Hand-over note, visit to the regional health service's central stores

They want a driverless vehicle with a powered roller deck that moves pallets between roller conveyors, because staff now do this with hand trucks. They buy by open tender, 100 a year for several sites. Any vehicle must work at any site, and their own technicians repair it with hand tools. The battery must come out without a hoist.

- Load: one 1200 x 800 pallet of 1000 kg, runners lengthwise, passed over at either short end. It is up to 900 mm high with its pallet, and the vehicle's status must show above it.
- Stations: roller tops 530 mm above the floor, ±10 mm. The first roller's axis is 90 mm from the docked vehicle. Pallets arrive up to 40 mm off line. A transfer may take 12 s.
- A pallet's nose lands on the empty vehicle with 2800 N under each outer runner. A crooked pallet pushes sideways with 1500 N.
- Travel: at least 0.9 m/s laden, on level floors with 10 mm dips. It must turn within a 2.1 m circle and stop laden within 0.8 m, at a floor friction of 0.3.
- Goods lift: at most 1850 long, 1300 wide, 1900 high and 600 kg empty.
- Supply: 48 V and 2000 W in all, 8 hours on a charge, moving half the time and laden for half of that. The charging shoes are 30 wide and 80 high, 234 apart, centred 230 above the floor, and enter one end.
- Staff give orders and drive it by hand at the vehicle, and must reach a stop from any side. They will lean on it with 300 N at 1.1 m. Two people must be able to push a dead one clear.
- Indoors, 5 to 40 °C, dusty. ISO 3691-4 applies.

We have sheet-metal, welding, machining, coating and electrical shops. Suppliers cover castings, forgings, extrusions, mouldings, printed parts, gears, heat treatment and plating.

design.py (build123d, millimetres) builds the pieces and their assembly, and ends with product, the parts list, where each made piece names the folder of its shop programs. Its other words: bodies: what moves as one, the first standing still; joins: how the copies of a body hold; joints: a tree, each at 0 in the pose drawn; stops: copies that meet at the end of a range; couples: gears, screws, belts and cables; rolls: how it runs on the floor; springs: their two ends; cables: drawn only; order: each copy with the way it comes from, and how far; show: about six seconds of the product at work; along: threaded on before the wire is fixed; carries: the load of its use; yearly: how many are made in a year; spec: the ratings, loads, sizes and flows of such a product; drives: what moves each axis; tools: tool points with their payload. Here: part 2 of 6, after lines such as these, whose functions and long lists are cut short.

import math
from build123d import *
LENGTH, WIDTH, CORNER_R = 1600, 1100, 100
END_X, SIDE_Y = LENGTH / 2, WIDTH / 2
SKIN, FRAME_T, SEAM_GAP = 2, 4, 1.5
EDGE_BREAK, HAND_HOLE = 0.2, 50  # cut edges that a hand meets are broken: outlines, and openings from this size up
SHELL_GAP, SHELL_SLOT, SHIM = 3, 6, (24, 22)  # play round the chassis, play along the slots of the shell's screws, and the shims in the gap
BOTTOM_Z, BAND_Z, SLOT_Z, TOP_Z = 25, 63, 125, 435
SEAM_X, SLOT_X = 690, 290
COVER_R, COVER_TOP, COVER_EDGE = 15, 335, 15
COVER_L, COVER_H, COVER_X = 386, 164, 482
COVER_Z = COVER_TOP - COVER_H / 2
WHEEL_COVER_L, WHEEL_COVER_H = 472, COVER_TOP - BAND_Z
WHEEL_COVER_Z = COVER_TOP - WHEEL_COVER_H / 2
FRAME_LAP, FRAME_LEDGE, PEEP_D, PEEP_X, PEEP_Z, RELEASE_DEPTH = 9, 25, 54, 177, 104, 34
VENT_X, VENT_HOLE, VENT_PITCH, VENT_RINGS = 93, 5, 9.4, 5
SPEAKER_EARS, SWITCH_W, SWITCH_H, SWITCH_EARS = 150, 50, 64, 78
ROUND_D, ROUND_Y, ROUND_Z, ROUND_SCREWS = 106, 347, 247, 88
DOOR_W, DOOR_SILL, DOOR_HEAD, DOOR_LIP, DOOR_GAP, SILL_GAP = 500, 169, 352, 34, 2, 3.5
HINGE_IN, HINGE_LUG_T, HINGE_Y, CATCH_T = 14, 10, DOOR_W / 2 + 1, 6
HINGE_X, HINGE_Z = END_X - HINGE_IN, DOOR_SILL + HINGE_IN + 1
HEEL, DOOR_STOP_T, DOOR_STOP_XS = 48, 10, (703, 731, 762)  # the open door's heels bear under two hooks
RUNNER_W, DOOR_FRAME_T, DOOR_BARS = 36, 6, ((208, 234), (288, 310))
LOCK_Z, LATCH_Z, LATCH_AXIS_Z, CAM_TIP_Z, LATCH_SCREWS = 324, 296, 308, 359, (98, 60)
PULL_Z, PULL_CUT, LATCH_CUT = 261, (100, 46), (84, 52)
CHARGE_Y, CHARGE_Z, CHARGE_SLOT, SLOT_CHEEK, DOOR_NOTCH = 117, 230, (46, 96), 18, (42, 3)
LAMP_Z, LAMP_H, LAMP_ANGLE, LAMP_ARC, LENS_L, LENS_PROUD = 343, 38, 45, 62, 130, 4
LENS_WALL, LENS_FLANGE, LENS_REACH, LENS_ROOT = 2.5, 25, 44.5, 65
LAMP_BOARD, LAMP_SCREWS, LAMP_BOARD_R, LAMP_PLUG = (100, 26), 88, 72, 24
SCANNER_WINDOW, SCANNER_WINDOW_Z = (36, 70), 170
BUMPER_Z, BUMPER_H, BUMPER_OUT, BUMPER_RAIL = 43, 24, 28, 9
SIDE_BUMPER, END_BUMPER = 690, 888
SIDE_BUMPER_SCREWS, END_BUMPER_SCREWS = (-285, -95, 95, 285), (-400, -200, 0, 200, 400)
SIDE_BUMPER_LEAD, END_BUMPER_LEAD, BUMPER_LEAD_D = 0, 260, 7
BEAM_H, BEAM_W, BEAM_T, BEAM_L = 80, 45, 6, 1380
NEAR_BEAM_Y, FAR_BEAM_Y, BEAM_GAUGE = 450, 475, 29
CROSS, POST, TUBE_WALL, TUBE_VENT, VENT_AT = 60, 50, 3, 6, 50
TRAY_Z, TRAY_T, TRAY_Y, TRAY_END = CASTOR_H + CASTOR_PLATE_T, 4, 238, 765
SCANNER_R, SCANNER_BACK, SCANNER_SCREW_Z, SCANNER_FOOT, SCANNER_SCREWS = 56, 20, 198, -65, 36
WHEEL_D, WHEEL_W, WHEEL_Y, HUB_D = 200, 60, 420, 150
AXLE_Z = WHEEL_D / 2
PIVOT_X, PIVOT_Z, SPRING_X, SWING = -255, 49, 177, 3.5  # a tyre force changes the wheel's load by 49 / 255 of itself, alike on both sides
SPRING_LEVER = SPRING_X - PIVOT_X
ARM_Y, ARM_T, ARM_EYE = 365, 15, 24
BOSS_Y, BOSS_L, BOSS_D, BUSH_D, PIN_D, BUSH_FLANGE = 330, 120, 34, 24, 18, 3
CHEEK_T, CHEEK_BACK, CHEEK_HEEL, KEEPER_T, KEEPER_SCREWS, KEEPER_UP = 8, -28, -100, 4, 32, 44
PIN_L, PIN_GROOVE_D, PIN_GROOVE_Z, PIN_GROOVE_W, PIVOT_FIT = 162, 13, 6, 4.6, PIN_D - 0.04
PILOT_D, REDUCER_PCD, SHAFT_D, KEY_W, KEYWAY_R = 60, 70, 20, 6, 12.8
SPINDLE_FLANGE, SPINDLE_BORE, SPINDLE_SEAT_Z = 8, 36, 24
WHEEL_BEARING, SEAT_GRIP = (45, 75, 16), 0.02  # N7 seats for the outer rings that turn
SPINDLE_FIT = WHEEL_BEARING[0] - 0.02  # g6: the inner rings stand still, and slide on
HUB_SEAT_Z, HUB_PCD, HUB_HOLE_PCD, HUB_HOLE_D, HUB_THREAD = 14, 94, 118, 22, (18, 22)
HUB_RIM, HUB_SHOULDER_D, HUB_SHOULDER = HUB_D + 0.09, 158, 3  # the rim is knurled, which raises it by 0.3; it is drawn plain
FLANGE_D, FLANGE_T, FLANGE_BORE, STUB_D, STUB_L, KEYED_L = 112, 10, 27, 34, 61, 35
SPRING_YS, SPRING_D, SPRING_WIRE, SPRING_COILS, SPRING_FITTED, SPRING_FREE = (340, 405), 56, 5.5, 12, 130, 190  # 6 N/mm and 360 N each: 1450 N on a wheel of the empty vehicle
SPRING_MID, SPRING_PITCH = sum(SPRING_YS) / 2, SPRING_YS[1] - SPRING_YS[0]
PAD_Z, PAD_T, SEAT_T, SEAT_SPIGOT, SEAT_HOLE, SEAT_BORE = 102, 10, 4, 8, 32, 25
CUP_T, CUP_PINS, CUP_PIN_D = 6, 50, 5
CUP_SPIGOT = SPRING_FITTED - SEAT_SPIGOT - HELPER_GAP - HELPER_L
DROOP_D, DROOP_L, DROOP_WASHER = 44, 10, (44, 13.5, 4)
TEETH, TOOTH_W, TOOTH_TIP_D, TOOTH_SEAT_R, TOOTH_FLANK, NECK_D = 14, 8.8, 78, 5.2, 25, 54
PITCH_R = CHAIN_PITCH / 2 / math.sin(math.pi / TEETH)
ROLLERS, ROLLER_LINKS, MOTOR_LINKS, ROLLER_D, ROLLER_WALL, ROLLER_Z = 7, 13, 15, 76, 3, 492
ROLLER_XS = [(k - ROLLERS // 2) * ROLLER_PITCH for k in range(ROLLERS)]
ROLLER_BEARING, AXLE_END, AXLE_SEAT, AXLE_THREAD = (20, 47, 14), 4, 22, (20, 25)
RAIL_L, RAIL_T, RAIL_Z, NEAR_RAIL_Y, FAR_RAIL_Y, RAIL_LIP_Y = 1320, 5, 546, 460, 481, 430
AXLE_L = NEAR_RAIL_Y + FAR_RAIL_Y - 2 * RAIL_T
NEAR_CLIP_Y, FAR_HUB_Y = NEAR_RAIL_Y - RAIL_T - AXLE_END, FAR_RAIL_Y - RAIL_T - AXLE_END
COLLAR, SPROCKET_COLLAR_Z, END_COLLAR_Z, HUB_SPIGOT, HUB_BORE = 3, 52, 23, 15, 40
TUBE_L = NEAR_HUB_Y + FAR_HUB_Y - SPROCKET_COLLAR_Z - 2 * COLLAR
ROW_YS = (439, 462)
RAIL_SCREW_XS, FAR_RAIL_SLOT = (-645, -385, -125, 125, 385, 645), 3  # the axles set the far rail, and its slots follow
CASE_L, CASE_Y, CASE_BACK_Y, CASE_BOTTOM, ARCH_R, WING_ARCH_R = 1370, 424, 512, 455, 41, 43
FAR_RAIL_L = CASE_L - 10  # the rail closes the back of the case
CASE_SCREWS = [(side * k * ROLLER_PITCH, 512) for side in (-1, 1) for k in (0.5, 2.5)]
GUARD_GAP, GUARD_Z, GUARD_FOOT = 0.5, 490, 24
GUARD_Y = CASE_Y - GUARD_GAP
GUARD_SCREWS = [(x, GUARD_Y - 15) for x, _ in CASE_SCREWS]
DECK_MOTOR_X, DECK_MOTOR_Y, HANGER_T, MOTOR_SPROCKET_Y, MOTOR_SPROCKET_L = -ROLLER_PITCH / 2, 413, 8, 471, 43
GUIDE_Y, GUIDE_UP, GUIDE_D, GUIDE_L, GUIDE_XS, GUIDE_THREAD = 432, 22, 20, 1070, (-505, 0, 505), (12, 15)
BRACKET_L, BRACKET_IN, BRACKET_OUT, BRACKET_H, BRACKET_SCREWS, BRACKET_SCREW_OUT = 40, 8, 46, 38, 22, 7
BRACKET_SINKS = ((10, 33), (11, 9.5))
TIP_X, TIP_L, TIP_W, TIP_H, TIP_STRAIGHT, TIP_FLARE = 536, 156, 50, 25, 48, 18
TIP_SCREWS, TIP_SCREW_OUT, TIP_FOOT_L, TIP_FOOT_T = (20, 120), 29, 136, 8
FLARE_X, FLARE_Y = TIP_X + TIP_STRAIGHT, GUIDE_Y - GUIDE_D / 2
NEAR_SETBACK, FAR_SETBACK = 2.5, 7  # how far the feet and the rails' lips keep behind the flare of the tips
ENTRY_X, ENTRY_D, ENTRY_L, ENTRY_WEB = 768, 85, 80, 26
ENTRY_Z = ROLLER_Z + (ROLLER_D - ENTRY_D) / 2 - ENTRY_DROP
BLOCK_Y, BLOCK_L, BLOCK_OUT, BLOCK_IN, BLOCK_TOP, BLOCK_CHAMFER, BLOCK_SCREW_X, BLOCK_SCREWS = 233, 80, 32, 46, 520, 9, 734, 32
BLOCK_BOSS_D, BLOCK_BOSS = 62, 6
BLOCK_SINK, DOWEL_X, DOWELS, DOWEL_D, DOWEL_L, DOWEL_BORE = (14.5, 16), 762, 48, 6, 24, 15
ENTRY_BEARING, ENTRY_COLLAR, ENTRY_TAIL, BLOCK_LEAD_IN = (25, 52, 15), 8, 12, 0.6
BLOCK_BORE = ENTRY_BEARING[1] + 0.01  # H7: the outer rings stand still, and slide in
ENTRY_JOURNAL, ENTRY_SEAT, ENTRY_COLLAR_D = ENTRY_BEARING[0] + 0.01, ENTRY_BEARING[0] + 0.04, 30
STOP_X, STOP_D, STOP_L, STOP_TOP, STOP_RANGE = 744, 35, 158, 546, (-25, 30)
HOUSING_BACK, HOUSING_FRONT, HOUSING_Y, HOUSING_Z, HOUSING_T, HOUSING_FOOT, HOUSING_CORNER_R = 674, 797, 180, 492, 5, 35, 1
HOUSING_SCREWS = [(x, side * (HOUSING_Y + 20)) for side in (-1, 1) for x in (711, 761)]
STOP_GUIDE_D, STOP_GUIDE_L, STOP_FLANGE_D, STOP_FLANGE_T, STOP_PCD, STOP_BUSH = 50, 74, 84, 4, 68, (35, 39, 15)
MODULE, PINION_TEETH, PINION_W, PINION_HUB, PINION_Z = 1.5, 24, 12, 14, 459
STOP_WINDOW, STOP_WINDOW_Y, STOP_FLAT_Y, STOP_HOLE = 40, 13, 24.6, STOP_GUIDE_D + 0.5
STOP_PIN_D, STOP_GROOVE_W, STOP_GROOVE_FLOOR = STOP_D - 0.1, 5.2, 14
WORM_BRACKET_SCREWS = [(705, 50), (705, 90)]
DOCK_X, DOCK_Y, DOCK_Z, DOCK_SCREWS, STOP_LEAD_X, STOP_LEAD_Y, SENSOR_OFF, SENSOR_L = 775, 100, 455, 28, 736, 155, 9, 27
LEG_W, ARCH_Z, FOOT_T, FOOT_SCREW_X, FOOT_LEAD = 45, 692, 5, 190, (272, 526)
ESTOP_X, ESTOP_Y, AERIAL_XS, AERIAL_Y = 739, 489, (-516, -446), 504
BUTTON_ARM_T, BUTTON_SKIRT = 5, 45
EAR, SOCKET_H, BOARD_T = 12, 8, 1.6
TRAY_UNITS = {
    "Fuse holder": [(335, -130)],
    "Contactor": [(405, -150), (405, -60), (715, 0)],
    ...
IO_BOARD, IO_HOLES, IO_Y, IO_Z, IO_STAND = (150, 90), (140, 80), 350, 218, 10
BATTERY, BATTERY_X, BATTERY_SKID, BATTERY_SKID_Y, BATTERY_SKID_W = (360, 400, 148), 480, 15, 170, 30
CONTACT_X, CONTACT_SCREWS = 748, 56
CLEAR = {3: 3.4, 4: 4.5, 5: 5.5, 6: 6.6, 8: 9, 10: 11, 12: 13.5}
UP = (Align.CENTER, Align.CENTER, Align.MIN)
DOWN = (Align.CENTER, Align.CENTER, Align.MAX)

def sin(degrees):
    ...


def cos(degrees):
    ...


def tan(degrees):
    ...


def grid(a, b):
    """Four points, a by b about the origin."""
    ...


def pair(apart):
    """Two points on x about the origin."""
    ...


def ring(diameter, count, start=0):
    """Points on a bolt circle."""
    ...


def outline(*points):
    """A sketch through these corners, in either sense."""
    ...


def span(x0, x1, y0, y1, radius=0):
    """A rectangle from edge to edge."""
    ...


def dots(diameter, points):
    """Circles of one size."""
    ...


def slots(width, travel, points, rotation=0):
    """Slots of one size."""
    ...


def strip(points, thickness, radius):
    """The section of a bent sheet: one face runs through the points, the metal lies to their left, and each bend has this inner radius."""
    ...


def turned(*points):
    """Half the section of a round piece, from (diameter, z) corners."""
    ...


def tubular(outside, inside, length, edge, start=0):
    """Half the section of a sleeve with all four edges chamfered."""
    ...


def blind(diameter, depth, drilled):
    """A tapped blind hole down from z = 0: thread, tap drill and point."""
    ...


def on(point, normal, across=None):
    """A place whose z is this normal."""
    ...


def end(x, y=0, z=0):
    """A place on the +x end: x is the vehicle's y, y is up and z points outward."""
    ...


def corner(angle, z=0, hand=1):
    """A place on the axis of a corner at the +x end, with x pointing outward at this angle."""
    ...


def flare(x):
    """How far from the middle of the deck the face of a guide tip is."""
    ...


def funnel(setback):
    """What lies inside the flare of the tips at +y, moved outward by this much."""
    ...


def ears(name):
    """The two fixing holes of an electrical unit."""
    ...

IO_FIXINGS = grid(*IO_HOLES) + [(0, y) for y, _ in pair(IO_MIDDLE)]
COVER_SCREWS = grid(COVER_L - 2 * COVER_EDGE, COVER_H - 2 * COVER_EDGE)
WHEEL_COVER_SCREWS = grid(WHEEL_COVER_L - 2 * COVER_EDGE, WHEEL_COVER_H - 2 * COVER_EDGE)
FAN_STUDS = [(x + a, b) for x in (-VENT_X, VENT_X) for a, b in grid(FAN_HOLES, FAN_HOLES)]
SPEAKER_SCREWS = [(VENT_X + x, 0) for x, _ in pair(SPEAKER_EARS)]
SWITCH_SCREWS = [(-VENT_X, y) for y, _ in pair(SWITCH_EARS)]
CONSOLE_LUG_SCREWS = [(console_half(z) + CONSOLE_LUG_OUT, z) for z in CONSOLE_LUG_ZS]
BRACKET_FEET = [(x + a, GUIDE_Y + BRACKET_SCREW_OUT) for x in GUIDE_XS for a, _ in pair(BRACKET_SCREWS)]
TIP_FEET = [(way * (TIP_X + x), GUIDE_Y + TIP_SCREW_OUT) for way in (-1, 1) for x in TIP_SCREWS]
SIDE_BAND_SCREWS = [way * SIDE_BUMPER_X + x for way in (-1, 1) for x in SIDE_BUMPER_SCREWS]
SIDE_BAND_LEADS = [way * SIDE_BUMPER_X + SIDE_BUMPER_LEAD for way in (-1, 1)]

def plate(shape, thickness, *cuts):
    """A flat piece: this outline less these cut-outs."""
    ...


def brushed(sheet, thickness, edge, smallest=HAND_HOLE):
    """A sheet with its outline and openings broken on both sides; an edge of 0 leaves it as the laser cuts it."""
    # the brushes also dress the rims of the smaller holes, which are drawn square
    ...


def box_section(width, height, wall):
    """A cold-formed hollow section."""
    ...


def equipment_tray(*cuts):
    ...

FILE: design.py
def make_control_tray():
    holes = [(x + a, y + b) for name, places in TRAY_UNITS.items() for x, y in places for a, b in ears(name)]
    return equipment_tray(dots(4, holes + [(CONTACT_X, way * CHARGE_Y + a) for way in (-1, 1) for a, _ in pair(CONTACT_SCREWS)]))


def make_scanner_bracket():
    up = SCANNER_SCREW_Z - TRAY_Z
    with BuildPart() as bracket:
        extrude(Plane.XZ * strip([(SCANNER_FOOT - 14, 0), (SCANNER_BACK, 0), (SCANNER_BACK, up + 10)], TRAY_T, TRAY_T), 28, both=True)
        extrude(dots(CLEAR[6], [(SCANNER_FOOT, a) for a, _ in pair(SCANNER_SCREWS)]), TRAY_T, mode=Mode.SUBTRACT)
        extrude(Plane.YZ.offset(SCANNER_BACK) * dots(CLEAR[5], [(a, up) for a, _ in pair(SCANNER_SCREWS)]), -TRAY_T, mode=Mode.SUBTRACT)
    return bracket.part


# ---------------------------------------------------------------- shell


def make_side_skin(edge=EDGE_BREAK):
    with BuildPart() as skin:
        with BuildSketch():
            add(span(-SEAM_X, SEAM_X, BOTTOM_Z, TOP_Z))
            for way in (-1, 1):
                add(span(way * SLOT_X, way * SEAM_X, BAND_Z, SLOT_Z), mode=Mode.SUBTRACT)
                with Locations((way * COVER_X, COVER_Z)):
                    RectangleRounded(COVER_L, COVER_H, COVER_R, mode=Mode.SUBTRACT)
            with Locations((0, WHEEL_COVER_Z)):
                RectangleRounded(WHEEL_COVER_L, WHEEL_COVER_H, COVER_R, mode=Mode.SUBTRACT)
            add(slots(BUMPER_LEAD_D, SHELL_SLOT, [(x, BUMPER_Z) for x in SIDE_BAND_SCREWS + SIDE_BAND_LEADS]), mode=Mode.SUBTRACT)
        extrude(amount=SKIN)
    return brushed(skin.part, SKIN, edge)


def end_section():
    return strip([(SEAM_X, -SIDE_Y), (END_X, -SIDE_Y), (END_X, SIDE_Y), (SEAM_X, SIDE_Y)], SKIN, CORNER_R - SKIN)


def make_end_skin(edge=EDGE_BREAK):
    with BuildPart() as skin:
        extrude(Plane.XY.offset(SLOT_Z) * end_section(), TOP_Z - SLOT_Z)
        with BuildSketch(end(END_X)):
            add(span(-DOOR_W / 2 - DOOR_GAP, DOOR_W / 2 + DOOR_GAP, DOOR_SILL, DOOR_HEAD, 2))
            add(dots(ROUND_D, [(-ROUND_Y, ROUND_Z), (ROUND_Y, ROUND_Z)]))
        extrude(amount=-SKIN, mode=Mode.SUBTRACT)
        for hand in (-1, 1):  # lamp slots
            start = corner(LAMP_ANGLE - hand * LAMP_ARC / 2, LAMP_Z, hand)
            revolve(start * Plane.XZ.location * span(CORNER_R - 5, CORNER_R + 5, -LAMP_H / 2, LAMP_H / 2), Axis(start.position, (0, 0, 1)), LAMP_ARC, mode=Mode.SUBTRACT)
            with Locations(*[corner(LAMP_ANGLE + a, LAMP_Z, hand) * end(CORNER_R) for a, _ in pair(LAMP_ARC)]):
                Cylinder(LAMP_H / 2, 16, mode=Mode.SUBTRACT)
        with BuildSketch(corner(45) * end(CORNER_R, z=SCANNER_WINDOW_Z)):
            SlotOverall(SCANNER_WINDOW[1], SCANNER_WINDOW[0], rotation=90)
        extrude(amount=8, both=True, mode=Mode.SUBTRACT)
    return brushed(skin.part, SKIN, edge)


def make_end_band(edge=EDGE_BREAK):
    with BuildPart() as band:
        extrude(Plane.XY.offset(BOTTOM_Z) * end_section(), BAND_Z - BOTTOM_Z)
        with BuildSketch(end(END_X, z=BUMPER_Z)):
            add(slots(BUMPER_LEAD_D, SHELL_SLOT, [(y, 0) for y in (*END_BUMPER_SCREWS, END_BUMPER_LEAD)]))
        extrude(amount=-SKIN, mode=Mode.SUBTRACT)
    return brushed(band.part, SKIN, edge)


def make_cover_frame():
    with BuildPart() as frame:
        with BuildSketch():
            RectangleRounded(COVER_L + 2 * FRAME_LAP, COVER_H + 2 * FRAME_LAP, COVER_R)
            RectangleRounded(COVER_L - 2 * FRAME_LEDGE, COVER_H - 2 * FRAME_LEDGE, 5, mode=Mode.SUBTRACT)
            RectangleRounded(COVER_L - 16, 50, 5, mode=Mode.SUBTRACT)
            add(dots(4, COVER_SCREWS), mode=Mode.SUBTRACT)
        extrude(amount=FRAME_T)
    return frame.part


def make_wheel_frame():
    x, y = WHEEL_COVER_L / 2, WHEEL_COVER_H / 2
    with BuildPart() as frame:
        with BuildSketch():
            add(span(-x - FRAME_LAP, x + FRAME_LAP, 1 - y, y + FRAME_LAP, 6))
            add(span(FRAME_LEDGE - x, x - FRAME_LEDGE, 85 - y, y - FRAME_LEDGE, 10), mode=Mode.SUBTRACT)
            add(span(-135, 135, -y, 0), mode=Mode.SUBTRACT)  # the corners behind the peep holes stay
            add(dots(22.3, [(PEEP_X, PEEP_Z - WHEEL_COVER_Z)]), mode=Mode.SUBTRACT)
            add(dots(4, WHEEL_COVER_SCREWS), mode=Mode.SUBTRACT)
        extrude(amount=FRAME_T)
    return frame.part


def make_round_frame():
    with BuildPart() as frame:
        with BuildSketch():
            Circle(ROUND_D / 2 + FRAME_LAP)
            Circle(ROUND_SCREWS / 2 - 8, mode=Mode.SUBTRACT)
            add(dots(4, pair(ROUND_SCREWS)), mode=Mode.SUBTRACT)
        extrude(amount=FRAME_T)
    return frame.part


def vent(x):
    """The places of a hexagon of holes."""
    rings = range(-VENT_RINGS, VENT_RINGS + 1)
    return [(x + (i + j / 2) * VENT_PITCH, j * VENT_PITCH * sin(60)) for j in rings for i in rings if abs(i + j) <= VENT_RINGS]


def cover_outline(length, height):
    return span(SEAM_GAP - length / 2, length / 2 - SEAM_GAP, SEAM_GAP - height / 2, height / 2 - SEAM_GAP, COVER_R - SEAM_GAP)


def side_cover(edge, vents, *cuts):
    """A cover with vent holes at these places; their rims are broken like its outline."""
    d, rim = VENT_HOLE, VENT_HOLE + 2 * edge
    with BuildPart(mode=Mode.PRIVATE) as hole:
        wall = [(rim, 0), (d, edge), (d, SKIN - edge), (rim, SKIN)] if edge else [(d, 0), (d, SKIN)]
        revolve(turned((0, 0), *wall, (0, SKIN)), Axis.Z)
    with BuildPart(mode=Mode.PRIVATE) as cover:
        add(brushed(plate(cover_outline(COVER_L, COVER_H), SKIN, dots(CLEAR[4], COVER_SCREWS), *cuts), SKIN, edge))
        with Locations(*vents):
            add(hole.part, mode=Mode.SUBTRACT)
    return cover.part


def make_fan_cover(edge=EDGE_BREAK):
    return side_cover(edge, vent(-VENT_X) + vent(VENT_X), dots(4, FAN_STUDS))


def make_vent_cover(edge=EDGE_BREAK):  # on the far side
    return side_cover(edge, vent(-VENT_X) + vent(VENT_X))


def make_speaker_cover(edge=EDGE_BREAK):
    window = span(-VENT_X - SWITCH_W / 2 - 0.3, -VENT_X + SWITCH_W / 2 + 0.3, -SWITCH_H / 2 - 0.3, SWITCH_H / 2 + 0.3, 2)
    return side_cover(edge, vent(VENT_X), dots(CLEAR[4], SPEAKER_SCREWS + SWITCH_SCREWS), window)


def make_wheel_cover(edge=EDGE_BREAK):
    peeps = dots(PEEP_D, [(x, PEEP_Z - WHEEL_COVER_Z) for x in (-PEEP_X, PEEP_X)])
    return brushed(plate(cover_outline(WHEEL_COVER_L, WHEEL_COVER_H), SKIN, dots(CLEAR[4], WHEEL_COVER_SCREWS), peeps), SKIN, edge)


def make_round_cover():
    return plate(dots(ROUND_D - 2 * SEAM_GAP, [(0, 0)]), SKIN, dots(30.5, [(0, 0)]), dots(CLEAR[4], pair(ROUND_SCREWS)))


def door(*cuts):
    """A door with two lips that carry its pivots and end in heels; its face lies on z = 0."""
    low, x = DOOR_SILL + SILL_GAP, DOOR_W / 2
    with BuildPart(mode=Mode.PRIVATE) as leaf:
        extrude(Plane.XZ.offset(-low) * strip([(x, -DOOR_LIP), (x, 0), (-x, 0), (-x, -DOOR_LIP)], SKIN, SKIN), low - DOOR_HEAD + DOOR_GAP)
        for offset in (-x, x - SKIN):
            extrude(Plane.YZ.offset(offset) * span(HINGE_Z - HEEL, low, -DOOR_LIP, -3 * SKIN), SKIN)
        extrude(Plane.YZ * dots(6.3, [(HINGE_Z, -HINGE_IN)]), x, both=True, mode=Mode.SUBTRACT)
        for cut in cuts:
            extrude(cut, -SKIN, mode=Mode.SUBTRACT)
    return leaf.part


def make_battery_door(edge=EDGE_BREAK):
    with BuildSketch() as keyhole:  # 19 mm cam lock, 16 across its flats
        with Locations((0, LOCK_Z)):
            Circle(9.6)
            Rectangle(16.2, 20, mode=Mode.INTERSECT)
    return brushed(door(keyhole.sketch, span(-PULL_CUT[0] / 2, PULL_CUT[0] / 2, PULL_Z - PULL_CUT[1] / 2, PULL_Z + PULL_CUT[1] / 2, 2)), SKIN, edge)


def make_charge_door(edge=EDGE_BREAK):
    w, h = CHARGE_SLOT
    slots = [span(y - w / 2, y + w / 2, CHARGE_Z - h / 2, CHARGE_Z + h / 2, 2) for y in (-CHARGE_Y, CHARGE_Y)]
    (long, high), low, x = DOOR_NOTCH, DOOR_SILL + SILL_GAP, DOOR_W / 2 - 3 * SKIN
    notches = [span(way * (x - long), way * x, low, low + high) for way in (-1, 1)]
    return brushed(door(*slots, *notches, span(-LATCH_CUT[0] / 2, LATCH_CUT[0] / 2, LATCH_Z - LATCH_CUT[1] / 2, LATCH_Z + LATCH_CUT[1] / 2, 2), dots(CLEAR[3], [(a, LATCH_Z + b) for a, b in grid(*LATCH_SCREWS)])), SKIN, edge)


def make_slot_cheek():
    return plate(span(0, SLOT_CHEEK, -CHARGE_SLOT[1] / 2, CHARGE_SLOT[1] / 2), SKIN)


def make_door_frame():  # two runners for the battery, and two bars that carry them to the door's lips
    reach = DOOR_W / 2 - 2 * SKIN
    with BuildPart() as frame:
        with BuildSketch():
            for x, _ in pair(2 * BATTERY_SKID_Y):
                add(span(x - RUNNER_W / 2, x + RUNNER_W / 2, DOOR_SILL + SILL_GAP + 2, DOOR_HEAD - DOOR_GAP - 4, 4))
            for low, high in DOOR_BARS:
                add(span(-reach, reach, low, high))
        extrude(amount=DOOR_FRAME_T)
    return frame.part


def make_band_shim():  # packs the gap behind the shell at a bumper screw; 1 and 2 thick ones make up a gap that is not 3
    w, h = SHIM
    return plate(span(-w / 2, w / 2, -h / 2, h / 2, 2), SHELL_GAP, slots(CLEAR[4], h, [(0, h / 2)], 90))


def make_hinge_lug():
    with BuildPart() as lug:
        with BuildSketch() as shape:
            add(span(-9, HINGE_IN - SKIN, -12, 22))
            fillet(shape.vertices().group_by(Axis.X)[0], 6)
            Circle(2.5, mode=Mode.SUBTRACT)
        extrude(amount=HINGE_LUG_T)
    return lug.part


def make_door_catch():
    return plate(span(-30, 30, -12, 18, 3), CATCH_T)


def lens_dome(inset):
    """The room inside the lens's outer face, less this much all round; it tapers outward."""
    with BuildPart(mode=Mode.PRIVATE) as dome:
        with BuildSketch(Plane.YZ.offset(LENS_ROOT)):
            SlotOverall(LENS_L - 2 * inset, LAMP_H - 1 - 2 * inset)
        extrude(amount=CORNER_R + 10 - LENS_ROOT, taper=1)
        Cylinder(CORNER_R + LENS_PROUD - inset, 2 * LAMP_H, mode=Mode.INTERSECT)
    return dome.part


def lens_hollow():
    return lens_dome(LENS_WALL)


def make_corner_lens():
    inside, start = CORNER_R - SKIN, Rot(0, 0, -LENS_REACH) * Plane.XZ.location
    with BuildPart() as posts:
        with BuildSketch(Plane.YZ.offset(LAMP_BOARD_R)):
            add(dots(5.6, pair(LAMP_SCREWS)))
        extrude(amount=CORNER_R - LAMP_BOARD_R, taper=-1)
        Cylinder(CORNER_R + LENS_PROUD - 1, LAMP_H, mode=Mode.INTERSECT)
    with BuildPart() as lens:
        add(lens_dome(0))
        Cylinder(inside - LENS_WALL, 2 * LAMP_H, mode=Mode.SUBTRACT)
        fillet(lens.faces().sort_by(Axis.X)[-1].edges(), 2.5)
        flange = [(inside, LENS_FLANGE), (inside - LENS_WALL, LENS_FLANGE - 0.08)]
        revolve(start * outline(*flange, *[(r, -z) for r, z in flange[::-1]]), Axis.Z, 2 * LENS_REACH)  # bonded behind the skin
        add(lens_hollow(), mode=Mode.SUBTRACT)
        add(posts.part)
        extrude(Plane.YZ.offset(LAMP_BOARD_R) * dots(2.5, pair(LAMP_SCREWS)), 18, taper=0.6, mode=Mode.SUBTRACT)
    return lens.part


def make_lamp_board():
    return plate(span(-LAMP_BOARD[0] / 2, LAMP_BOARD[0] / 2, -LAMP_BOARD[1] / 2, LAMP_BOARD[1] / 2), BOARD_T, dots(3.2, pair(LAMP_SCREWS)))


def make_io_board():
    return plate(span(-IO_BOARD[0] / 2, IO_BOARD[0] / 2, -IO_BOARD[1] / 2, IO_BOARD[1] / 2), BOARD_T, dots(3.2, IO_FIXINGS))


def bumper_rail_corners():
    half = [(0, BUMPER_H / 2), (BUMPER_RAIL, BUMPER_H / 2), (BUMPER_RAIL, 7), (BUMPER_RAIL - 2, 7), (BUMPER_RAIL - 2, BUMPER_H / 2 - 2), (2, BUMPER_H / 2 - 2)]
    return half + [(a, -b) for a, b in half[::-1]]


def bumper_rail(length, screws, lead):
    with BuildPart(mode=Mode.PRIVATE) as rail:
        extrude(Plane.YZ * outline(*[(b, a) for a, b in bumper_rail_corners()]), length / 2, both=True)
        extrude(dots(CLEAR[4], [(x, 0) for x in screws]), 2, mode=Mode.SUBTRACT)
        extrude(dots(BUMPER_LEAD_D, [(lead, 0)]), 2, mode=Mode.SUBTRACT)
    return rail.part


def make_side_bumper_rail():
    return bumper_rail(SIDE_BUMPER, SIDE_BUMPER_SCREWS, SIDE_BUMPER_LEAD)


def make_end_bumper_rail():
    return bumper_rail(END_BUMPER, END_BUMPER_SCREWS, END_BUMPER_LEAD)


# ---------------------------------------------------------------- drive units


def make_swing_arm(edge=EDGE_BREAK):
    eye, rise, tail = PIVOT_X - ARM_EYE, PIVOT_Z - AXLE_Z, PAD_Z - AXLE_Z
    with BuildPart() as arm:
        with BuildSketch() as shape:
            add(outline((0, -54), (SPRING_X + 35, -24), (SPRING_X + 35, tail), (135, tail), (0, 56), (eye, rise + ARM_EYE - 5), (eye, rise - ARM_EYE - 2)))
            fillet([v for v in shape.vertices() if abs(v.X) < 1], 60)
            fillet(shape.vertices().group_by(Axis.X)[0], ARM_EYE - 4)
            Circle(PILOT_D / 2, mode=Mode.SUBTRACT)
            add(dots(CLEAR[6], ring(REDUCER_PCD, 4, 45)), mode=Mode.SUBTRACT)
            add(dots(BOSS_D, [(PIVOT_X, rise)]), mode=Mode.SUBTRACT)
        extrude(amount=ARM_T)
    return brushed(arm.part, ARM_T, edge, smallest=PILOT_D + 1)  # the pilot is bored afterwards


def make_pivot_boss():
    step, seat = ARM_Y - BOSS_Y, BOSS_D - 0.1
    with BuildPart() as boss:
        revolve(turned((BUSH_D + 1, 0), (BOSS_D + 2, 0), (BOSS_D + 4, 1), (BOSS_D + 4, step), (seat, step), (seat, BOSS_L - 1), (seat - 2, BOSS_L), (BUSH_D + 1, BOSS_L), (BUSH_D, BOSS_L - 0.5), (BUSH_D, 0.5)), Axis.Z)
    return boss.part


def make_spring_pad():
    half = SPRING_PITCH / 2 + 32
    return plate(span(-35, 35, -half, half, 12), PAD_T, dots(SEAT_HOLE, [(0, y) for y, _ in pair(SPRING_PITCH)]))


def make_pivot_pin():
    d, low, high = PIVOT_FIT, PIN_GROOVE_Z, PIN_GROOVE_Z + PIN_GROOVE_W
    with BuildPart() as pin:
        revolve(turned((0, 0), (d - 2, 0), (d, 1), (d, low), (PIN_GROOVE_D, low), (PIN_GROOVE_D, high), (d, high), (d, PIN_L - 1), (d - 2, PIN_L), (0, PIN_L)), Axis.Z)
    return pin.part


def make_keeper_plate():
    return plate(span(-26, 26, PIN_GROOVE_D / 2 + 0.2, KEEPER_UP + 10, 3), KEEPER_T, dots(CLEAR[6], [(a, KEEPER_UP) for a, _ in pair(KEEPER_SCREWS)]))


def make_spindle():
    pilot, seat, groove = PILOT_D - 0.04, SPINDLE_FIT, SPINDLE_SEAT_Z + 2 * WHEEL_BEARING[2]
    with BuildPart() as spindle:
        revolve(turned((SPINDLE_BORE, -6), (pilot - 1.6, -6), (pilot, -5.2), (pilot, 0), (87, 0), (88, 0.5), (88, SPINDLE_FLANGE - 0.5), (87, SPINDLE_FLANGE), (52, SPINDLE_FLANGE),
                       (52, SPINDLE_SEAT_Z), (seat, SPINDLE_SEAT_Z), (seat, groove + 5), (seat - 2, groove + 6), (SPINDLE_BORE, groove + 6)), Axis.Z)
        revolve(turned((42.5, groove), (46, groove), (46, groove + 1.85), (42.5, groove + 1.85)), Axis.Z, mode=Mode.SUBTRACT)  # DIN 471 45
        extrude(dots(CLEAR[6], ring(REDUCER_PCD, 4, 45)), SPINDLE_FLANGE, mode=Mode.SUBTRACT)
    return spindle.part


def make_wheel_hub():
    rim, seat, groove = HUB_RIM, WHEEL_BEARING[1] - SEAT_GRIP, HUB_SEAT_Z + 2 * WHEEL_BEARING[2]
    with BuildPart() as hub:
        revolve(turned((92, -HUB_SHOULDER), (HUB_SHOULDER_D - 1, -HUB_SHOULDER), (HUB_SHOULDER_D, 0.5 - HUB_SHOULDER), (HUB_SHOULDER_D, 0), (rim, 0), (rim, WHEEL_W - 1), (rim - 2, WHEEL_W),
                       (seat + 2, WHEEL_W), (seat, WHEEL_W - 1), (seat, HUB_SEAT_Z), (68, HUB_SEAT_Z), (68, 6), (92, 6)), Axis.Z)
        revolve(turned((74, groove), (78, groove), (78, groove + 2.65), (74, groove + 2.65)), Axis.Z, mode=Mode.SUBTRACT)  # DIN 472 75
        extrude(dots(HUB_HOLE_D, ring(HUB_HOLE_PCD, 6, 30)), WHEEL_W, both=True, mode=Mode.SUBTRACT)
        with Locations(*[(x, y, WHEEL_W) for x, y in ring(HUB_PCD, 6)]):
            add(blind(8, *HUB_THREAD), mode=Mode.SUBTRACT)
    return hub.part


def keyway():
    return span(0, KEYWAY_R, -KEY_W / 2, KEY_W / 2)  # DIN 6885, 6 x 6 on a 20 shaft


def make_drive_flange():
    pilot = WHEEL_BEARING[1] - 0.06
    with BuildPart() as flange:
        revolve(turned((SHAFT_D + 1.6, -STUB_L), (STUB_D - 2, -STUB_L), (STUB_D, 1 - STUB_L), (STUB_D, -4), (pilot - 1.6, -4), (pilot, -3.2), (pilot, 0), (FLANGE_D - 1, 0), (FLANGE_D, 0.5),
                       (FLANGE_D, FLANGE_T - 1), (FLANGE_D - 2, FLANGE_T), (FLANGE_BORE, FLANGE_T), (FLANGE_BORE, KEYED_L - STUB_L), (SHAFT_D, KEYED_L - STUB_L), (SHAFT_D, 0.8 - STUB_L)), Axis.Z)
        extrude(Plane.XY.offset(-STUB_L) * keyway(), KEYED_L, mode=Mode.SUBTRACT)
        extrude(dots(CLEAR[8], ring(HUB_PCD, 6)), FLANGE_T, mode=Mode.SUBTRACT)
    return flange.part


def make_spring():
    with BuildPart() as spring:
        Cylinder(SPRING_D / 2, SPRING_FITTED, align=UP)
        Cylinder(SPRING_D / 2 - SPRING_WIRE, SPRING_FITTED, align=UP, mode=Mode.SUBTRACT)
    return spring.part


def make_spring_seat():
    plug, top = SEAT_HOLE - 0.4, SEAT_T + SEAT_SPIGOT
    with BuildPart() as seat:
        revolve(turned((SEAT_BORE, -8), (plug - 2, -8), (plug, -7), (plug, 0), (58, 0), (58, SEAT_T), (44, SEAT_T), (44, top - 1), (42, top), (SEAT_BORE, top)), Axis.Z)
    return seat.part


def droop_height():
    """Where the pad meets the droop stop, with the wheel fully down."""
    return PIVOT_Z + (PAD_Z - PIVOT_Z) / cos(SWING) - (SPRING_LEVER + DROOP_D / 2) * tan(SWING)


def make_spring_cup():
    with BuildPart() as cup:
        revolve(turned((12, -CUP_SPIGOT), (42, -CUP_SPIGOT), (44, 1 - CUP_SPIGOT), (44, 0), (58, 0), (58, CUP_T - 1), (56, CUP_T), (12, CUP_T)), Axis.Z)
        extrude(dots(CUP_PIN_D, pair(CUP_PINS)), CUP_T, mode=Mode.SUBTRACT)  # for a pin spanner
    return cup.part


# ---------------------------------------------------------------- roller deck


def rail(length, web_y, top_z, foot_y, setback):
    """A Z rail at +y, with the holes that both rails have."""
    with BuildPart(mode=Mode.PRIVATE) as beam:
        extrude(Plane.YZ * strip([(foot_y, TOP_Z + RAIL_T), (web_y, TOP_Z + RAIL_T), (web_y, top_z), (RAIL_LIP_Y, top_z)], RAIL_T, RAIL_T), length / 2, both=True)
        extrude(Plane.XZ.offset(-web_y) * dots(CLEAR[10], [(x, ROLLER_Z) for x in ROLLER_XS]), RAIL_T, mode=Mode.SUBTRACT)
        extrude(Plane.XY.offset(top_z) * dots(5, BRACKET_FEET), -2 * RAIL_T, mode=Mode.SUBTRACT)
        extrude(Plane.XY.offset(top_z) * funnel(setback), -RAIL_T, mode=Mode.SUBTRACT)  # the pallet meets the tips first
    return beam.part

def make_near_rail(edge=EDGE_BREAK):
    with BuildPart() as near:
        add(rail(RAIL_L, NEAR_RAIL_Y, RAIL_Z, NEAR_BEAM_Y + BEAM_W, NEAR_SETBACK))
        extrude(Plane.XY.offset(TOP_Z) * dots(CLEAR[8], [(x, NEAR_BEAM_Y + BEAM_GAUGE) for x in RAIL_SCREW_XS]), RAIL_T, mode=Mode.SUBTRACT)
        with BuildSketch(Plane.XZ.offset(RAIL_T - NEAR_RAIL_Y)):
            for way in (-1, 1):
                add(span(way * (FOOT_SCREW_X - 25), way * 340, TOP_Z - 5, TOP_Z + 13, 3))  # room for the console's feet
        extrude(amount=-BEAM_W, mode=Mode.SUBTRACT)
        extrude(Plane.XZ.offset(-NEAR_RAIL_Y) * dots(5, [(way * x, z) for x, z in CONSOLE_LUG_SCREWS for way in (-1, 1)]), RAIL_T, mode=Mode.SUBTRACT)
    return brushed(near.part, RAIL_T, edge)


def make_far_rail(edge=EDGE_BREAK):
    with BuildPart() as far:
        add(rail(FAR_RAIL_L, FAR_RAIL_Y, RAIL_Z - SKIN, FAR_BEAM_Y + BEAM_W, FAR_SETBACK))
        extrude(Plane.XY.offset(TOP_Z) * slots(CLEAR[8], FAR_RAIL_SLOT, [(x, FAR_BEAM_Y + BEAM_GAUGE) for x in RAIL_SCREW_XS], 90), RAIL_T, mode=Mode.SUBTRACT)
        extrude(Plane.XY.offset(RAIL_Z - SKIN) * dots(8, TIP_FEET), -RAIL_T, mode=Mode.SUBTRACT)
        extrude(Plane.XZ.offset(-FAR_RAIL_Y) * dots(5, CASE_SCREWS), RAIL_T, mode=Mode.SUBTRACT)
    return brushed(far.part, RAIL_T, edge)


def wing_plane():
    """The face of the chain case's wing at +x; x runs outward along it, and y up."""
    return Plane(origin=(FLARE_X, CASE_Y, 0), x_dir=(cos(TIP_FLARE), sin(TIP_FLARE), 0), z_dir=(sin(TIP_FLARE), -cos(TIP_FLARE), 0))


WING_L, WING_ARCH = (CASE_L / 2 - FLARE_X) / cos(TIP_FLARE), (ROLLER_XS[-1] - FLARE_X) / cos(TIP_FLARE)


def make_chain_case(edge=EDGE_BREAK):
    """Its ends follow the flare of the guide tips."""
    x, relief = CASE_L / 2, 2 * SKIN + 3
    wing, corner_y, low = wing_plane(), flare(x) + CASE_Y - FLARE_Y, TOP_Z + 1
    with BuildPart() as case:
        with BuildSketch(Plane.XY.offset(RAIL_Z)):
            add(outline((0, CASE_Y), (FLARE_X, CASE_Y), (x, corner_y), (x, CASE_BACK_Y), (0, CASE_BACK_Y)))
            offset(amount=-relief, kind=Kind.INTERSECTION)
            add(span(0, relief, CASE_Y + relief, CASE_BACK_Y - relief))
        extrude(amount=-SKIN)
        extrude(Plane.YZ * strip([(CASE_Y + relief, RAIL_Z), (CASE_Y, RAIL_Z), (CASE_Y, CASE_BOTTOM)], SKIN, SKIN), FLARE_X - 2)
        extrude(Plane.YZ * strip([(CASE_BACK_Y, CASE_BOTTOM + 20), (CASE_BACK_Y, RAIL_Z), (CASE_BACK_Y - relief, RAIL_Z)], SKIN, SKIN), x - relief)
        extrude(Plane.XZ.offset(relief - CASE_BACK_Y) * strip([(x, low), (x, RAIL_Z), (x - relief, RAIL_Z)], SKIN, SKIN), CASE_BACK_Y - corner_y - 2 * relief)
        extrude(Plane(origin=wing.from_local_coords((2, 0)), x_dir=-wing.z_dir, z_dir=wing.x_dir) * strip([(relief, RAIL_Z), (0, RAIL_Z), (0, low)], SKIN, SKIN), WING_L - 2 - relief)
        extrude(wing * span(WING_L - relief, WING_L - SKIN, low, RAIL_Z - relief), -SKIN)  # two ears close the corner
        extrude(Plane.YZ.offset(x) * span(corner_y + SKIN, corner_y + relief, low, RAIL_Z - relief), -SKIN)
        with BuildSketch(wing):
            add(dots(2 * WING_ARCH_R, [(WING_ARCH, ROLLER_Z)]))
            add(span(0, WING_ARCH + WING_ARCH_R, low, ROLLER_Z))
            add(span(1, WING_L, low, RAIL_Z), mode=Mode.INTERSECT)
        extrude(amount=-SKIN, mode=Mode.SUBTRACT)
        mirror(about=Plane.YZ)
        with BuildSketch(Plane.XZ.offset(-CASE_Y)):
            add(dots(2 * ARCH_R, [(a, ROLLER_Z) for a in ROLLER_XS]))
            for a in ROLLER_XS:
                add(span(a - ARCH_R, a + ARCH_R, CASE_BOTTOM, ROLLER_Z))
            add(span(-FLARE_X, FLARE_X, CASE_BOTTOM, RAIL_Z), mode=Mode.INTERSECT)
            add(dots(CLEAR[5], CASE_SCREWS))
        extrude(amount=-SKIN, mode=Mode.SUBTRACT)
        extrude(Plane.XY.offset(RAIL_Z) * (dots(CLEAR[5], BRACKET_FEET) + dots(CLEAR[8], TIP_FEET)), -SKIN, mode=Mode.SUBTRACT)
    return brushed(case.part, SKIN, edge)


def make_chain_guard(edge=EDGE_BREAK):  # closes the case below the rollers, and its wings follow the case's to their ends
    knee, x, low, relief = FLARE_X + GUARD_GAP * tan(TIP_FLARE / 2), CASE_L / 2, TOP_Z + 0.5, 3 * SKIN
    wing, sill, foot = wing_plane().offset(GUARD_GAP), ROLLER_Z - 24, FLARE_X - 30
    with BuildPart() as guard:
        extrude(Plane.YZ * strip([(GUARD_Y - GUARD_FOOT, TOP_Z), (GUARD_Y, TOP_Z), (GUARD_Y, TOP_Z + relief)], SKIN, SKIN), foot)
        extrude(Plane.XY.offset(low) * strip([(x, GUARD_Y + (x - knee) * tan(TIP_FLARE)), (knee, GUARD_Y), (foot + SKIN, GUARD_Y)], SKIN, SKIN), GUARD_Z - low)
        extrude(Plane.XZ.offset(-GUARD_Y) * span(0, foot + SKIN, TOP_Z + relief, GUARD_Z), SKIN)
        with BuildSketch(wing):
            add(dots(2 * WING_ARCH_R, [(WING_ARCH, ROLLER_Z)]))
            add(span(SKIN, WING_L, low, GUARD_Z), mode=Mode.INTERSECT)
            add(span(-SKIN, WING_ARCH, sill, GUARD_Z))
        extrude(amount=2 * SKIN, both=True, mode=Mode.SUBTRACT)
        with BuildSketch(Plane.XZ.offset(-GUARD_Y)):
            add(dots(2 * ARCH_R, [(a, ROLLER_Z) for a in ROLLER_XS]))
            add(span(0, FLARE_X - SKIN, low, GUARD_Z), mode=Mode.INTERSECT)
            add(span(FLARE_X - 3, FLARE_X, sill, GUARD_Z))
        extrude(amount=SKIN, mode=Mode.SUBTRACT)
        mirror(about=Plane.YZ)
        extrude(Plane.XY.offset(TOP_Z) * slots(CLEAR[4], FAR_RAIL_SLOT, GUARD_SCREWS, 90), SKIN, mode=Mode.SUBTRACT)
    return brushed(guard.part, SKIN, edge)


def make_roller_tube():
    with BuildPart() as tube:
        Cylinder(ROLLER_D / 2, TUBE_L, align=UP)
        Cylinder(ROLLER_D / 2 - ROLLER_WALL, TUBE_L, align=UP, mode=Mode.SUBTRACT)
    return tube.part


def hub_section(collar_z):
    """From the collar over the spigot and back through the bearing seat."""
    spigot, far, seat, depth = ROLLER_D - 2 * ROLLER_WALL - 0.2, collar_z + COLLAR + HUB_SPIGOT, ROLLER_BEARING[1] - SEAT_GRIP, ROLLER_BEARING[2]
    return [(ROLLER_D, collar_z + COLLAR), (spigot, collar_z + COLLAR), (spigot, far - 1), (spigot - 2, far), (HUB_BORE, far), (HUB_BORE, depth), (seat, depth), (seat, 0.6), (seat + 1.2, 0)]


def make_roller_hub():
    with BuildPart() as hub:
        revolve(turned((ROLLER_D - 1, 0), (ROLLER_D, 0.5), *hub_section(0)), Axis.Z)
    return hub.part


def tooth_rows(face_y, rows=ROW_YS):
    """The section of these rows of teeth, measured in from the hub's face."""
    points = []
    for y in rows[::-1]:
        low, high = face_y - y - TOOTH_W / 2, face_y - y + TOOTH_W / 2
        points += [(NECK_D, low), (TOOTH_TIP_D - 2, low), (TOOTH_TIP_D, low + 1), (TOOTH_TIP_D, high - 1), (TOOTH_TIP_D - 2, high), (NECK_D, high)]
    return points


def tooth_gaps():
    """Seats for the chain's rollers, with straight flanks."""
    x, y = PITCH_R - TOOTH_SEAT_R * sin(TOOTH_FLANK), TOOTH_SEAT_R * cos(TOOTH_FLANK)
    with BuildSketch(mode=Mode.PRIVATE) as gaps:
        with PolarLocations(0, TEETH, start_angle=90):
            add(dots(2 * TOOTH_SEAT_R, [(PITCH_R, 0)]))
            add(outline((x, y), (x + 7, y + 7 * tan(TOOTH_FLANK)), (x + 7, -y - 7 * tan(TOOTH_FLANK)), (x, -y)))
    return gaps.sketch


def sprocket_hub_section():
    return [(NECK_D - 1, 0), (NECK_D, 0.5), *tooth_rows(FAR_HUB_Y), (NECK_D, SPROCKET_COLLAR_Z), (ROLLER_D, SPROCKET_COLLAR_Z), *hub_section(SPROCKET_COLLAR_Z)]


def make_sprocket_hub():
    with BuildPart() as hub:
        revolve(turned(*sprocket_hub_section()), Axis.Z)
        extrude(tooth_gaps(), SPROCKET_COLLAR_Z - 5, mode=Mode.SUBTRACT)
    return hub.part


def end_hub_section():
    return [(NECK_D - 1, 0), (NECK_D, 0.5), *tooth_rows(FAR_HUB_Y, ROW_YS[1:]), (NECK_D, END_COLLAR_Z), (ROLLER_D, END_COLLAR_Z), *hub_section(SPROCKET_COLLAR_Z)]


def make_end_hub():  # the first and the last roller have one chain, outside the flare of the tips
    with BuildPart() as hub:
        revolve(turned(*end_hub_section()), Axis.Z)
        extrude(tooth_gaps(), END_COLLAR_Z - 5, mode=Mode.SUBTRACT)
    return hub.part


def motor_sprocket_section():
    far = MOTOR_SPROCKET_L
    return [(NECK_D - 1, 0), (NECK_D, 0.5), *tooth_rows(MOTOR_SPROCKET_Y), (NECK_D, far - 0.5), (NECK_D - 1, far), (SHAFT_D + 1.6, far), (SHAFT_D, far - 0.8), (SHAFT_D, 0)]


def make_motor_sprocket():
    with BuildPart() as sprocket:
        revolve(turned(*motor_sprocket_section()), Axis.Z)
        extrude(tooth_gaps(), MOTOR_SPROCKET_L, mode=Mode.SUBTRACT)
        extrude(keyway(), MOTOR_SPROCKET_L, mode=Mode.SUBTRACT)
        extrude(Plane.YZ * dots(6, [(0, MOTOR_SPROCKET_Y - sum(ROW_YS) / 2)]), NECK_D, mode=Mode.SUBTRACT)
    return sprocket.part


def make_roller_axle():
    d, half = ROLLER_BEARING[0] - 0.01, AXLE_L / 2
    with BuildPart() as axle:
        revolve(turned((0, 0), (d, 0), (d, half - 0.5), (d - 1, half), (0, half)), Axis.Z)
        revolve(turned((19, half - AXLE_END), (21, half - AXLE_END), (21, half - AXLE_END + 1.3), (19, half - AXLE_END + 1.3)), Axis.Z, mode=Mode.SUBTRACT)  # DIN 471 20
        with Locations((0, 0, half)):
            add(blind(10, *AXLE_THREAD), mode=Mode.SUBTRACT)
        mirror(about=Plane.XY)
    return axle.part


def make_guide_bar():
    with BuildPart() as bar:
        Cylinder(GUIDE_D / 2, GUIDE_L)
        with Locations(*[on((GUIDE_D / 2, 0, z), (1, 0, 0)) for z in GUIDE_XS]):
            add(blind(6, *GUIDE_THREAD), mode=Mode.SUBTRACT)
    return bar.part


def make_guide_bracket():
    foot = GUIDE_UP - GUIDE_D / 2
    with BuildPart() as bracket:
        with BuildSketch(Plane.YZ):
            add(span(-BRACKET_IN, BRACKET_OUT, 0, foot))
            add(span(0, BRACKET_OUT, 0, BRACKET_H))
            add(dots(GUIDE_D, [(0, GUIDE_UP)]), mode=Mode.SUBTRACT)
        extrude(amount=BRACKET_L / 2, both=True)
        with Locations(*[(x, BRACKET_SCREW_OUT, BRACKET_H) for x, _ in pair(BRACKET_SCREWS)]):
            CounterBoreHole(CLEAR[5] / 2, BRACKET_SINKS[0][0] / 2, BRACKET_SINKS[0][1], BRACKET_H)
        with Locations(on((0, BRACKET_OUT, GUIDE_UP), (0, 1, 0))):
            CounterBoreHole(CLEAR[6] / 2, BRACKET_SINKS[1][0] / 2, BRACKET_SINKS[1][1], BRACKET_OUT)
    return bracket.part


def tip_outline(length, setback=0):
    with BuildSketch(mode=Mode.PRIVATE) as shape:
        inner, outer = setback - GUIDE_D / 2, TIP_W - GUIDE_D / 2
        add(outline((0, inner), (TIP_STRAIGHT, inner), (length, inner + (length - TIP_STRAIGHT) * tan(TIP_FLARE)), (length, outer), (0, outer)))
        fillet(shape.vertices().group_by(Axis.X)[-1], 3)
    return shape.sketch


def make_guide_tip():
    with BuildPart() as tip:
        with BuildSketch():
            add(tip_outline(TIP_L))
            add(dots(CLEAR[8], [(x, TIP_SCREW_OUT) for x in TIP_SCREWS]), mode=Mode.SUBTRACT)
        extrude(amount=TIP_H)
    return tip.part


def make_tip_foot():  # welded on the near rail
    return plate(tip_outline(TIP_FOOT_L, NEAR_SETBACK), TIP_FOOT_T, dots(8, [(x, TIP_SCREW_OUT) for x in TIP_SCREWS]))


def make_stop_button_arm(edge=EDGE_BREAK):
    """Lies on a guide tip, under its two screws, and carries a stop button beyond the tip's end."""
    x, y, half = ESTOP_X - TIP_X, ESTOP_Y - GUIDE_Y, POST / 2 + 3
    with BuildSketch() as shape:
        add(outline((6, 16), (TIP_SCREWS[1], 18), (TIP_L, y - half), (x + half, y - half), (x + half, y + half), (x - half, y + half), (100, 40), (6, 40)))
        fillet(shape.vertices().group_by(Axis.X)[-1], 8)
    arm = plate(shape.sketch, BUTTON_ARM_T, dots(CLEAR[8], [(a, TIP_SCREW_OUT) for a in TIP_SCREWS]), dots(22.3, [(x, y)]))
    return brushed(arm, BUTTON_ARM_T, edge)


def make_stop_button_skirt():
    with BuildPart() as skirt:
        extrude(box_section(POST, POST, TUBE_WALL), BUTTON_SKIRT)
    return skirt.part


def make_tip_spacer():  # on the chain case
    return plate(tip_outline(TIP_FOOT_L, NEAR_SETBACK), TIP_FOOT_T, dots(CLEAR[8], [(x, TIP_SCREW_OUT) for x in TIP_SCREWS]))


# ---------------------------------------------------------------- entry rollers and load stops


def block_corners():
    low, high, edge = TOP_Z - ENTRY_Z, BLOCK_TOP - ENTRY_Z, BLOCK_CHAMFER
    return [(-BLOCK_IN, low), (BLOCK_OUT - edge, low), (BLOCK_OUT, low + edge), (BLOCK_OUT, high - edge), (BLOCK_OUT - edge, high), (edge - BLOCK_IN, high), (-BLOCK_IN, high - edge)]


def make_entry_block():
    low, high = TOP_Z - ENTRY_Z, BLOCK_TOP - ENTRY_Z
    with BuildPart() as block:
        extrude(outline(*block_corners()), BLOCK_L / 2, both=True)
        Cylinder(BLOCK_BOSS_D / 2, BLOCK_L + 2 * BLOCK_BOSS)
        Cylinder(BLOCK_BORE / 2, BLOCK_L + 2 * BLOCK_BOSS, mode=Mode.SUBTRACT)
        chamfer(block.edges().filter_by(GeomType.CIRCLE).group_by(SortBy.RADIUS)[0], BLOCK_LEAD_IN)
        with Locations(*[on((BLOCK_SCREW_X - ENTRY_X, high, z), (0, 1, 0)) for z, _ in pair(BLOCK_SCREWS)]):  # screwed down from above
            CounterBoreHole(CLEAR[8] / 2, BLOCK_SINK[0] / 2, BLOCK_SINK[1], high - low)
        with Locations(*[on((DOWEL_X - ENTRY_X, low, z), (0, -1, 0)) for z, _ in pair(DOWELS)]):
            Cylinder(DOWEL_D / 2, DOWEL_BORE, align=DOWN, mode=Mode.SUBTRACT)
        extrude(Plane.YZ * dots(6, [(0, 0)]), -BLOCK_IN, mode=Mode.SUBTRACT)
    return block.part


def make_entry_spacer():
    with BuildPart() as spacer:
        revolve(tubular(ENTRY_BEARING[1] - 0.1, 45, BLOCK_L - 2 * ENTRY_BEARING[2], 0.5), Axis.Z)
    return spacer.part


def make_entry_shaft():
    d, seat, collar, far = ENTRY_JOURNAL, ENTRY_SEAT, ENTRY_COLLAR_D, BLOCK_L + ENTRY_COLLAR
    with BuildPart() as shaft:
        revolve(turned((0, -ENTRY_TAIL), (d - 3, -ENTRY_TAIL), (d, 1.5 - ENTRY_TAIL), (d, BLOCK_L), (collar, BLOCK_L), (collar, far), (seat, far), (seat, far + ENTRY_WEB - 0.5), (seat - 1, far + ENTRY_WEB), (0, far + ENTRY_WEB)), Axis.Z)
        revolve(turned((23.9, -1.3), (26, -1.3), (26, 0), (23.9, 0)), Axis.Z, mode=Mode.SUBTRACT)  # DIN 471 25
    return shaft.part


def entry_roller_section(bore):
    mouth, hollow = ENTRY_BEARING[0] + 1.6, ENTRY_D - 5
    return [(mouth, 0), (ENTRY_D - 2, 0), (ENTRY_D, 1), (ENTRY_D, ENTRY_L - 0.5), (ENTRY_D - 1, ENTRY_L), (hollow + 1, ENTRY_L), (hollow, ENTRY_L - 0.5), (hollow, ENTRY_WEB), (bore, ENTRY_WEB), (bore, (mouth - bore) / 2)]


def make_entry_roller():
    with BuildPart() as roller:
        revolve(turned(*entry_roller_section(ENTRY_BEARING[0])), Axis.Z)
    return roller.part


def make_stop_housing(edge=EDGE_BREAK):
    back, front, t = HOUSING_BACK - STOP_X, HOUSING_FRONT - STOP_X, HOUSING_T
    y, low, bend = HOUSING_Y, TOP_Z - HOUSING_Z, 2 * HOUSING_T
    with BuildPart() as housing:
        hat = strip([(y + HOUSING_FOOT, low + t), (y, low + t), (y, 0), (-y, 0), (-y, low + t), (-y - HOUSING_FOOT, low + t)], t, t)
        extrude(Plane.YZ.offset(back + bend + 3) * hat, front - back - 2 * bend - 6)
        extrude(Plane.XZ * strip([(front, low + 0.5), (front, 0), (back, 0), (back, low + 0.5)], t, t), y - bend - 3, both=True)
        for x in (back, front - t):  # ears close the corners
            extrude(Plane.YZ.offset(x) * span(-y, y, low + 0.5, -bend - 3), t)
        for offset in (-y, y - t):
            extrude(Plane.XZ.offset(offset) * span(back + t + 1, front - t - 1, low + bend + 3, -bend - 3), t)
        across = housing.edges().filter_by(lambda e: round(e.length, 1) == t and abs(e.center().Y) > y - t)
        fillet([e for e in across if round(abs(e.center().Y)) >= y or not back + bend < e.center().X < front - bend], HOUSING_CORNER_R)  # outer corners of ears and feet
        with BuildSketch():
            Circle(STOP_HOLE / 2)
            add(dots(4, ring(STOP_PCD, 3)))
            add(dots(CLEAR[5], [(a - STOP_X, b) for a, b in WORM_BRACKET_SCREWS]))  # wide for their M4 screws, to set the mesh
            add(dots(CLEAR[4], [(DOCK_X - STOP_X, DOCK_Y + a) for a, _ in pair(DOCK_SCREWS)]))
        extrude(amount=-t, mode=Mode.SUBTRACT)
        extrude(Plane.XY.offset(low) * dots(CLEAR[8], [(a - STOP_X, b) for a, b in HOUSING_SCREWS]), t, mode=Mode.SUBTRACT)
        extrude(end(front, DOCK_Y, DOCK_Z - HOUSING_Z) * span(-18, 18, -13, 13, 2), -t, mode=Mode.SUBTRACT)
    return brushed(housing.part, t, edge, smallest=HAND_HOLE / 2)  # with the window of the docking link


def stop_guide_section():
    d, bore, low, high = STOP_GUIDE_D, STOP_BUSH[1], -STOP_GUIDE_L, STOP_FLANGE_T
    return [(bore + 1, low), (d - 2, low), (d, low + 1), (d, 0), (STOP_FLANGE_D, 0), (STOP_FLANGE_D, high - 1), (STOP_FLANGE_D - 2, high), (bore + 1, high), (bore, high - 0.5), (bore, low + 0.5)]


def make_stop_guide():
    z = PINION_Z - HOUSING_Z
    with BuildPart() as guide:
        revolve(turned(*stop_guide_section()), Axis.Z)
        extrude(Plane.YZ * span(STOP_WINDOW_Y, STOP_GUIDE_D, z - STOP_WINDOW / 2, z + STOP_WINDOW / 2), STOP_GUIDE_D, both=True, mode=Mode.SUBTRACT)  # the pinion reaches in here
        extrude(Plane.YZ * span(-STOP_FLAT_Y, -STOP_GUIDE_D, z - STOP_WINDOW / 2, z + STOP_WINDOW / 2), STOP_GUIDE_D, both=True, mode=Mode.SUBTRACT)
        extrude(Plane.XZ * dots(5, [(0, z)]), STOP_GUIDE_D, mode=Mode.SUBTRACT)
        extrude(Plane.XZ * dots(4, [(0, z - SENSOR_OFF), (0, z + SENSOR_OFF)]), STOP_GUIDE_D, mode=Mode.SUBTRACT)
        with Locations(*[(x, y, STOP_FLANGE_T) for x, y in ring(STOP_PCD, 3)]):
            CounterSinkHole(CLEAR[4] / 2, CLEAR[4], STOP_FLANGE_T, 90)
    return guide.part


def stop_pin_section():
    d = STOP_PIN_D
    return [(0, 0), (d - 2, 0), (d, 1), (d, STOP_L - 3), (d - 6, STOP_L), (0, STOP_L)]
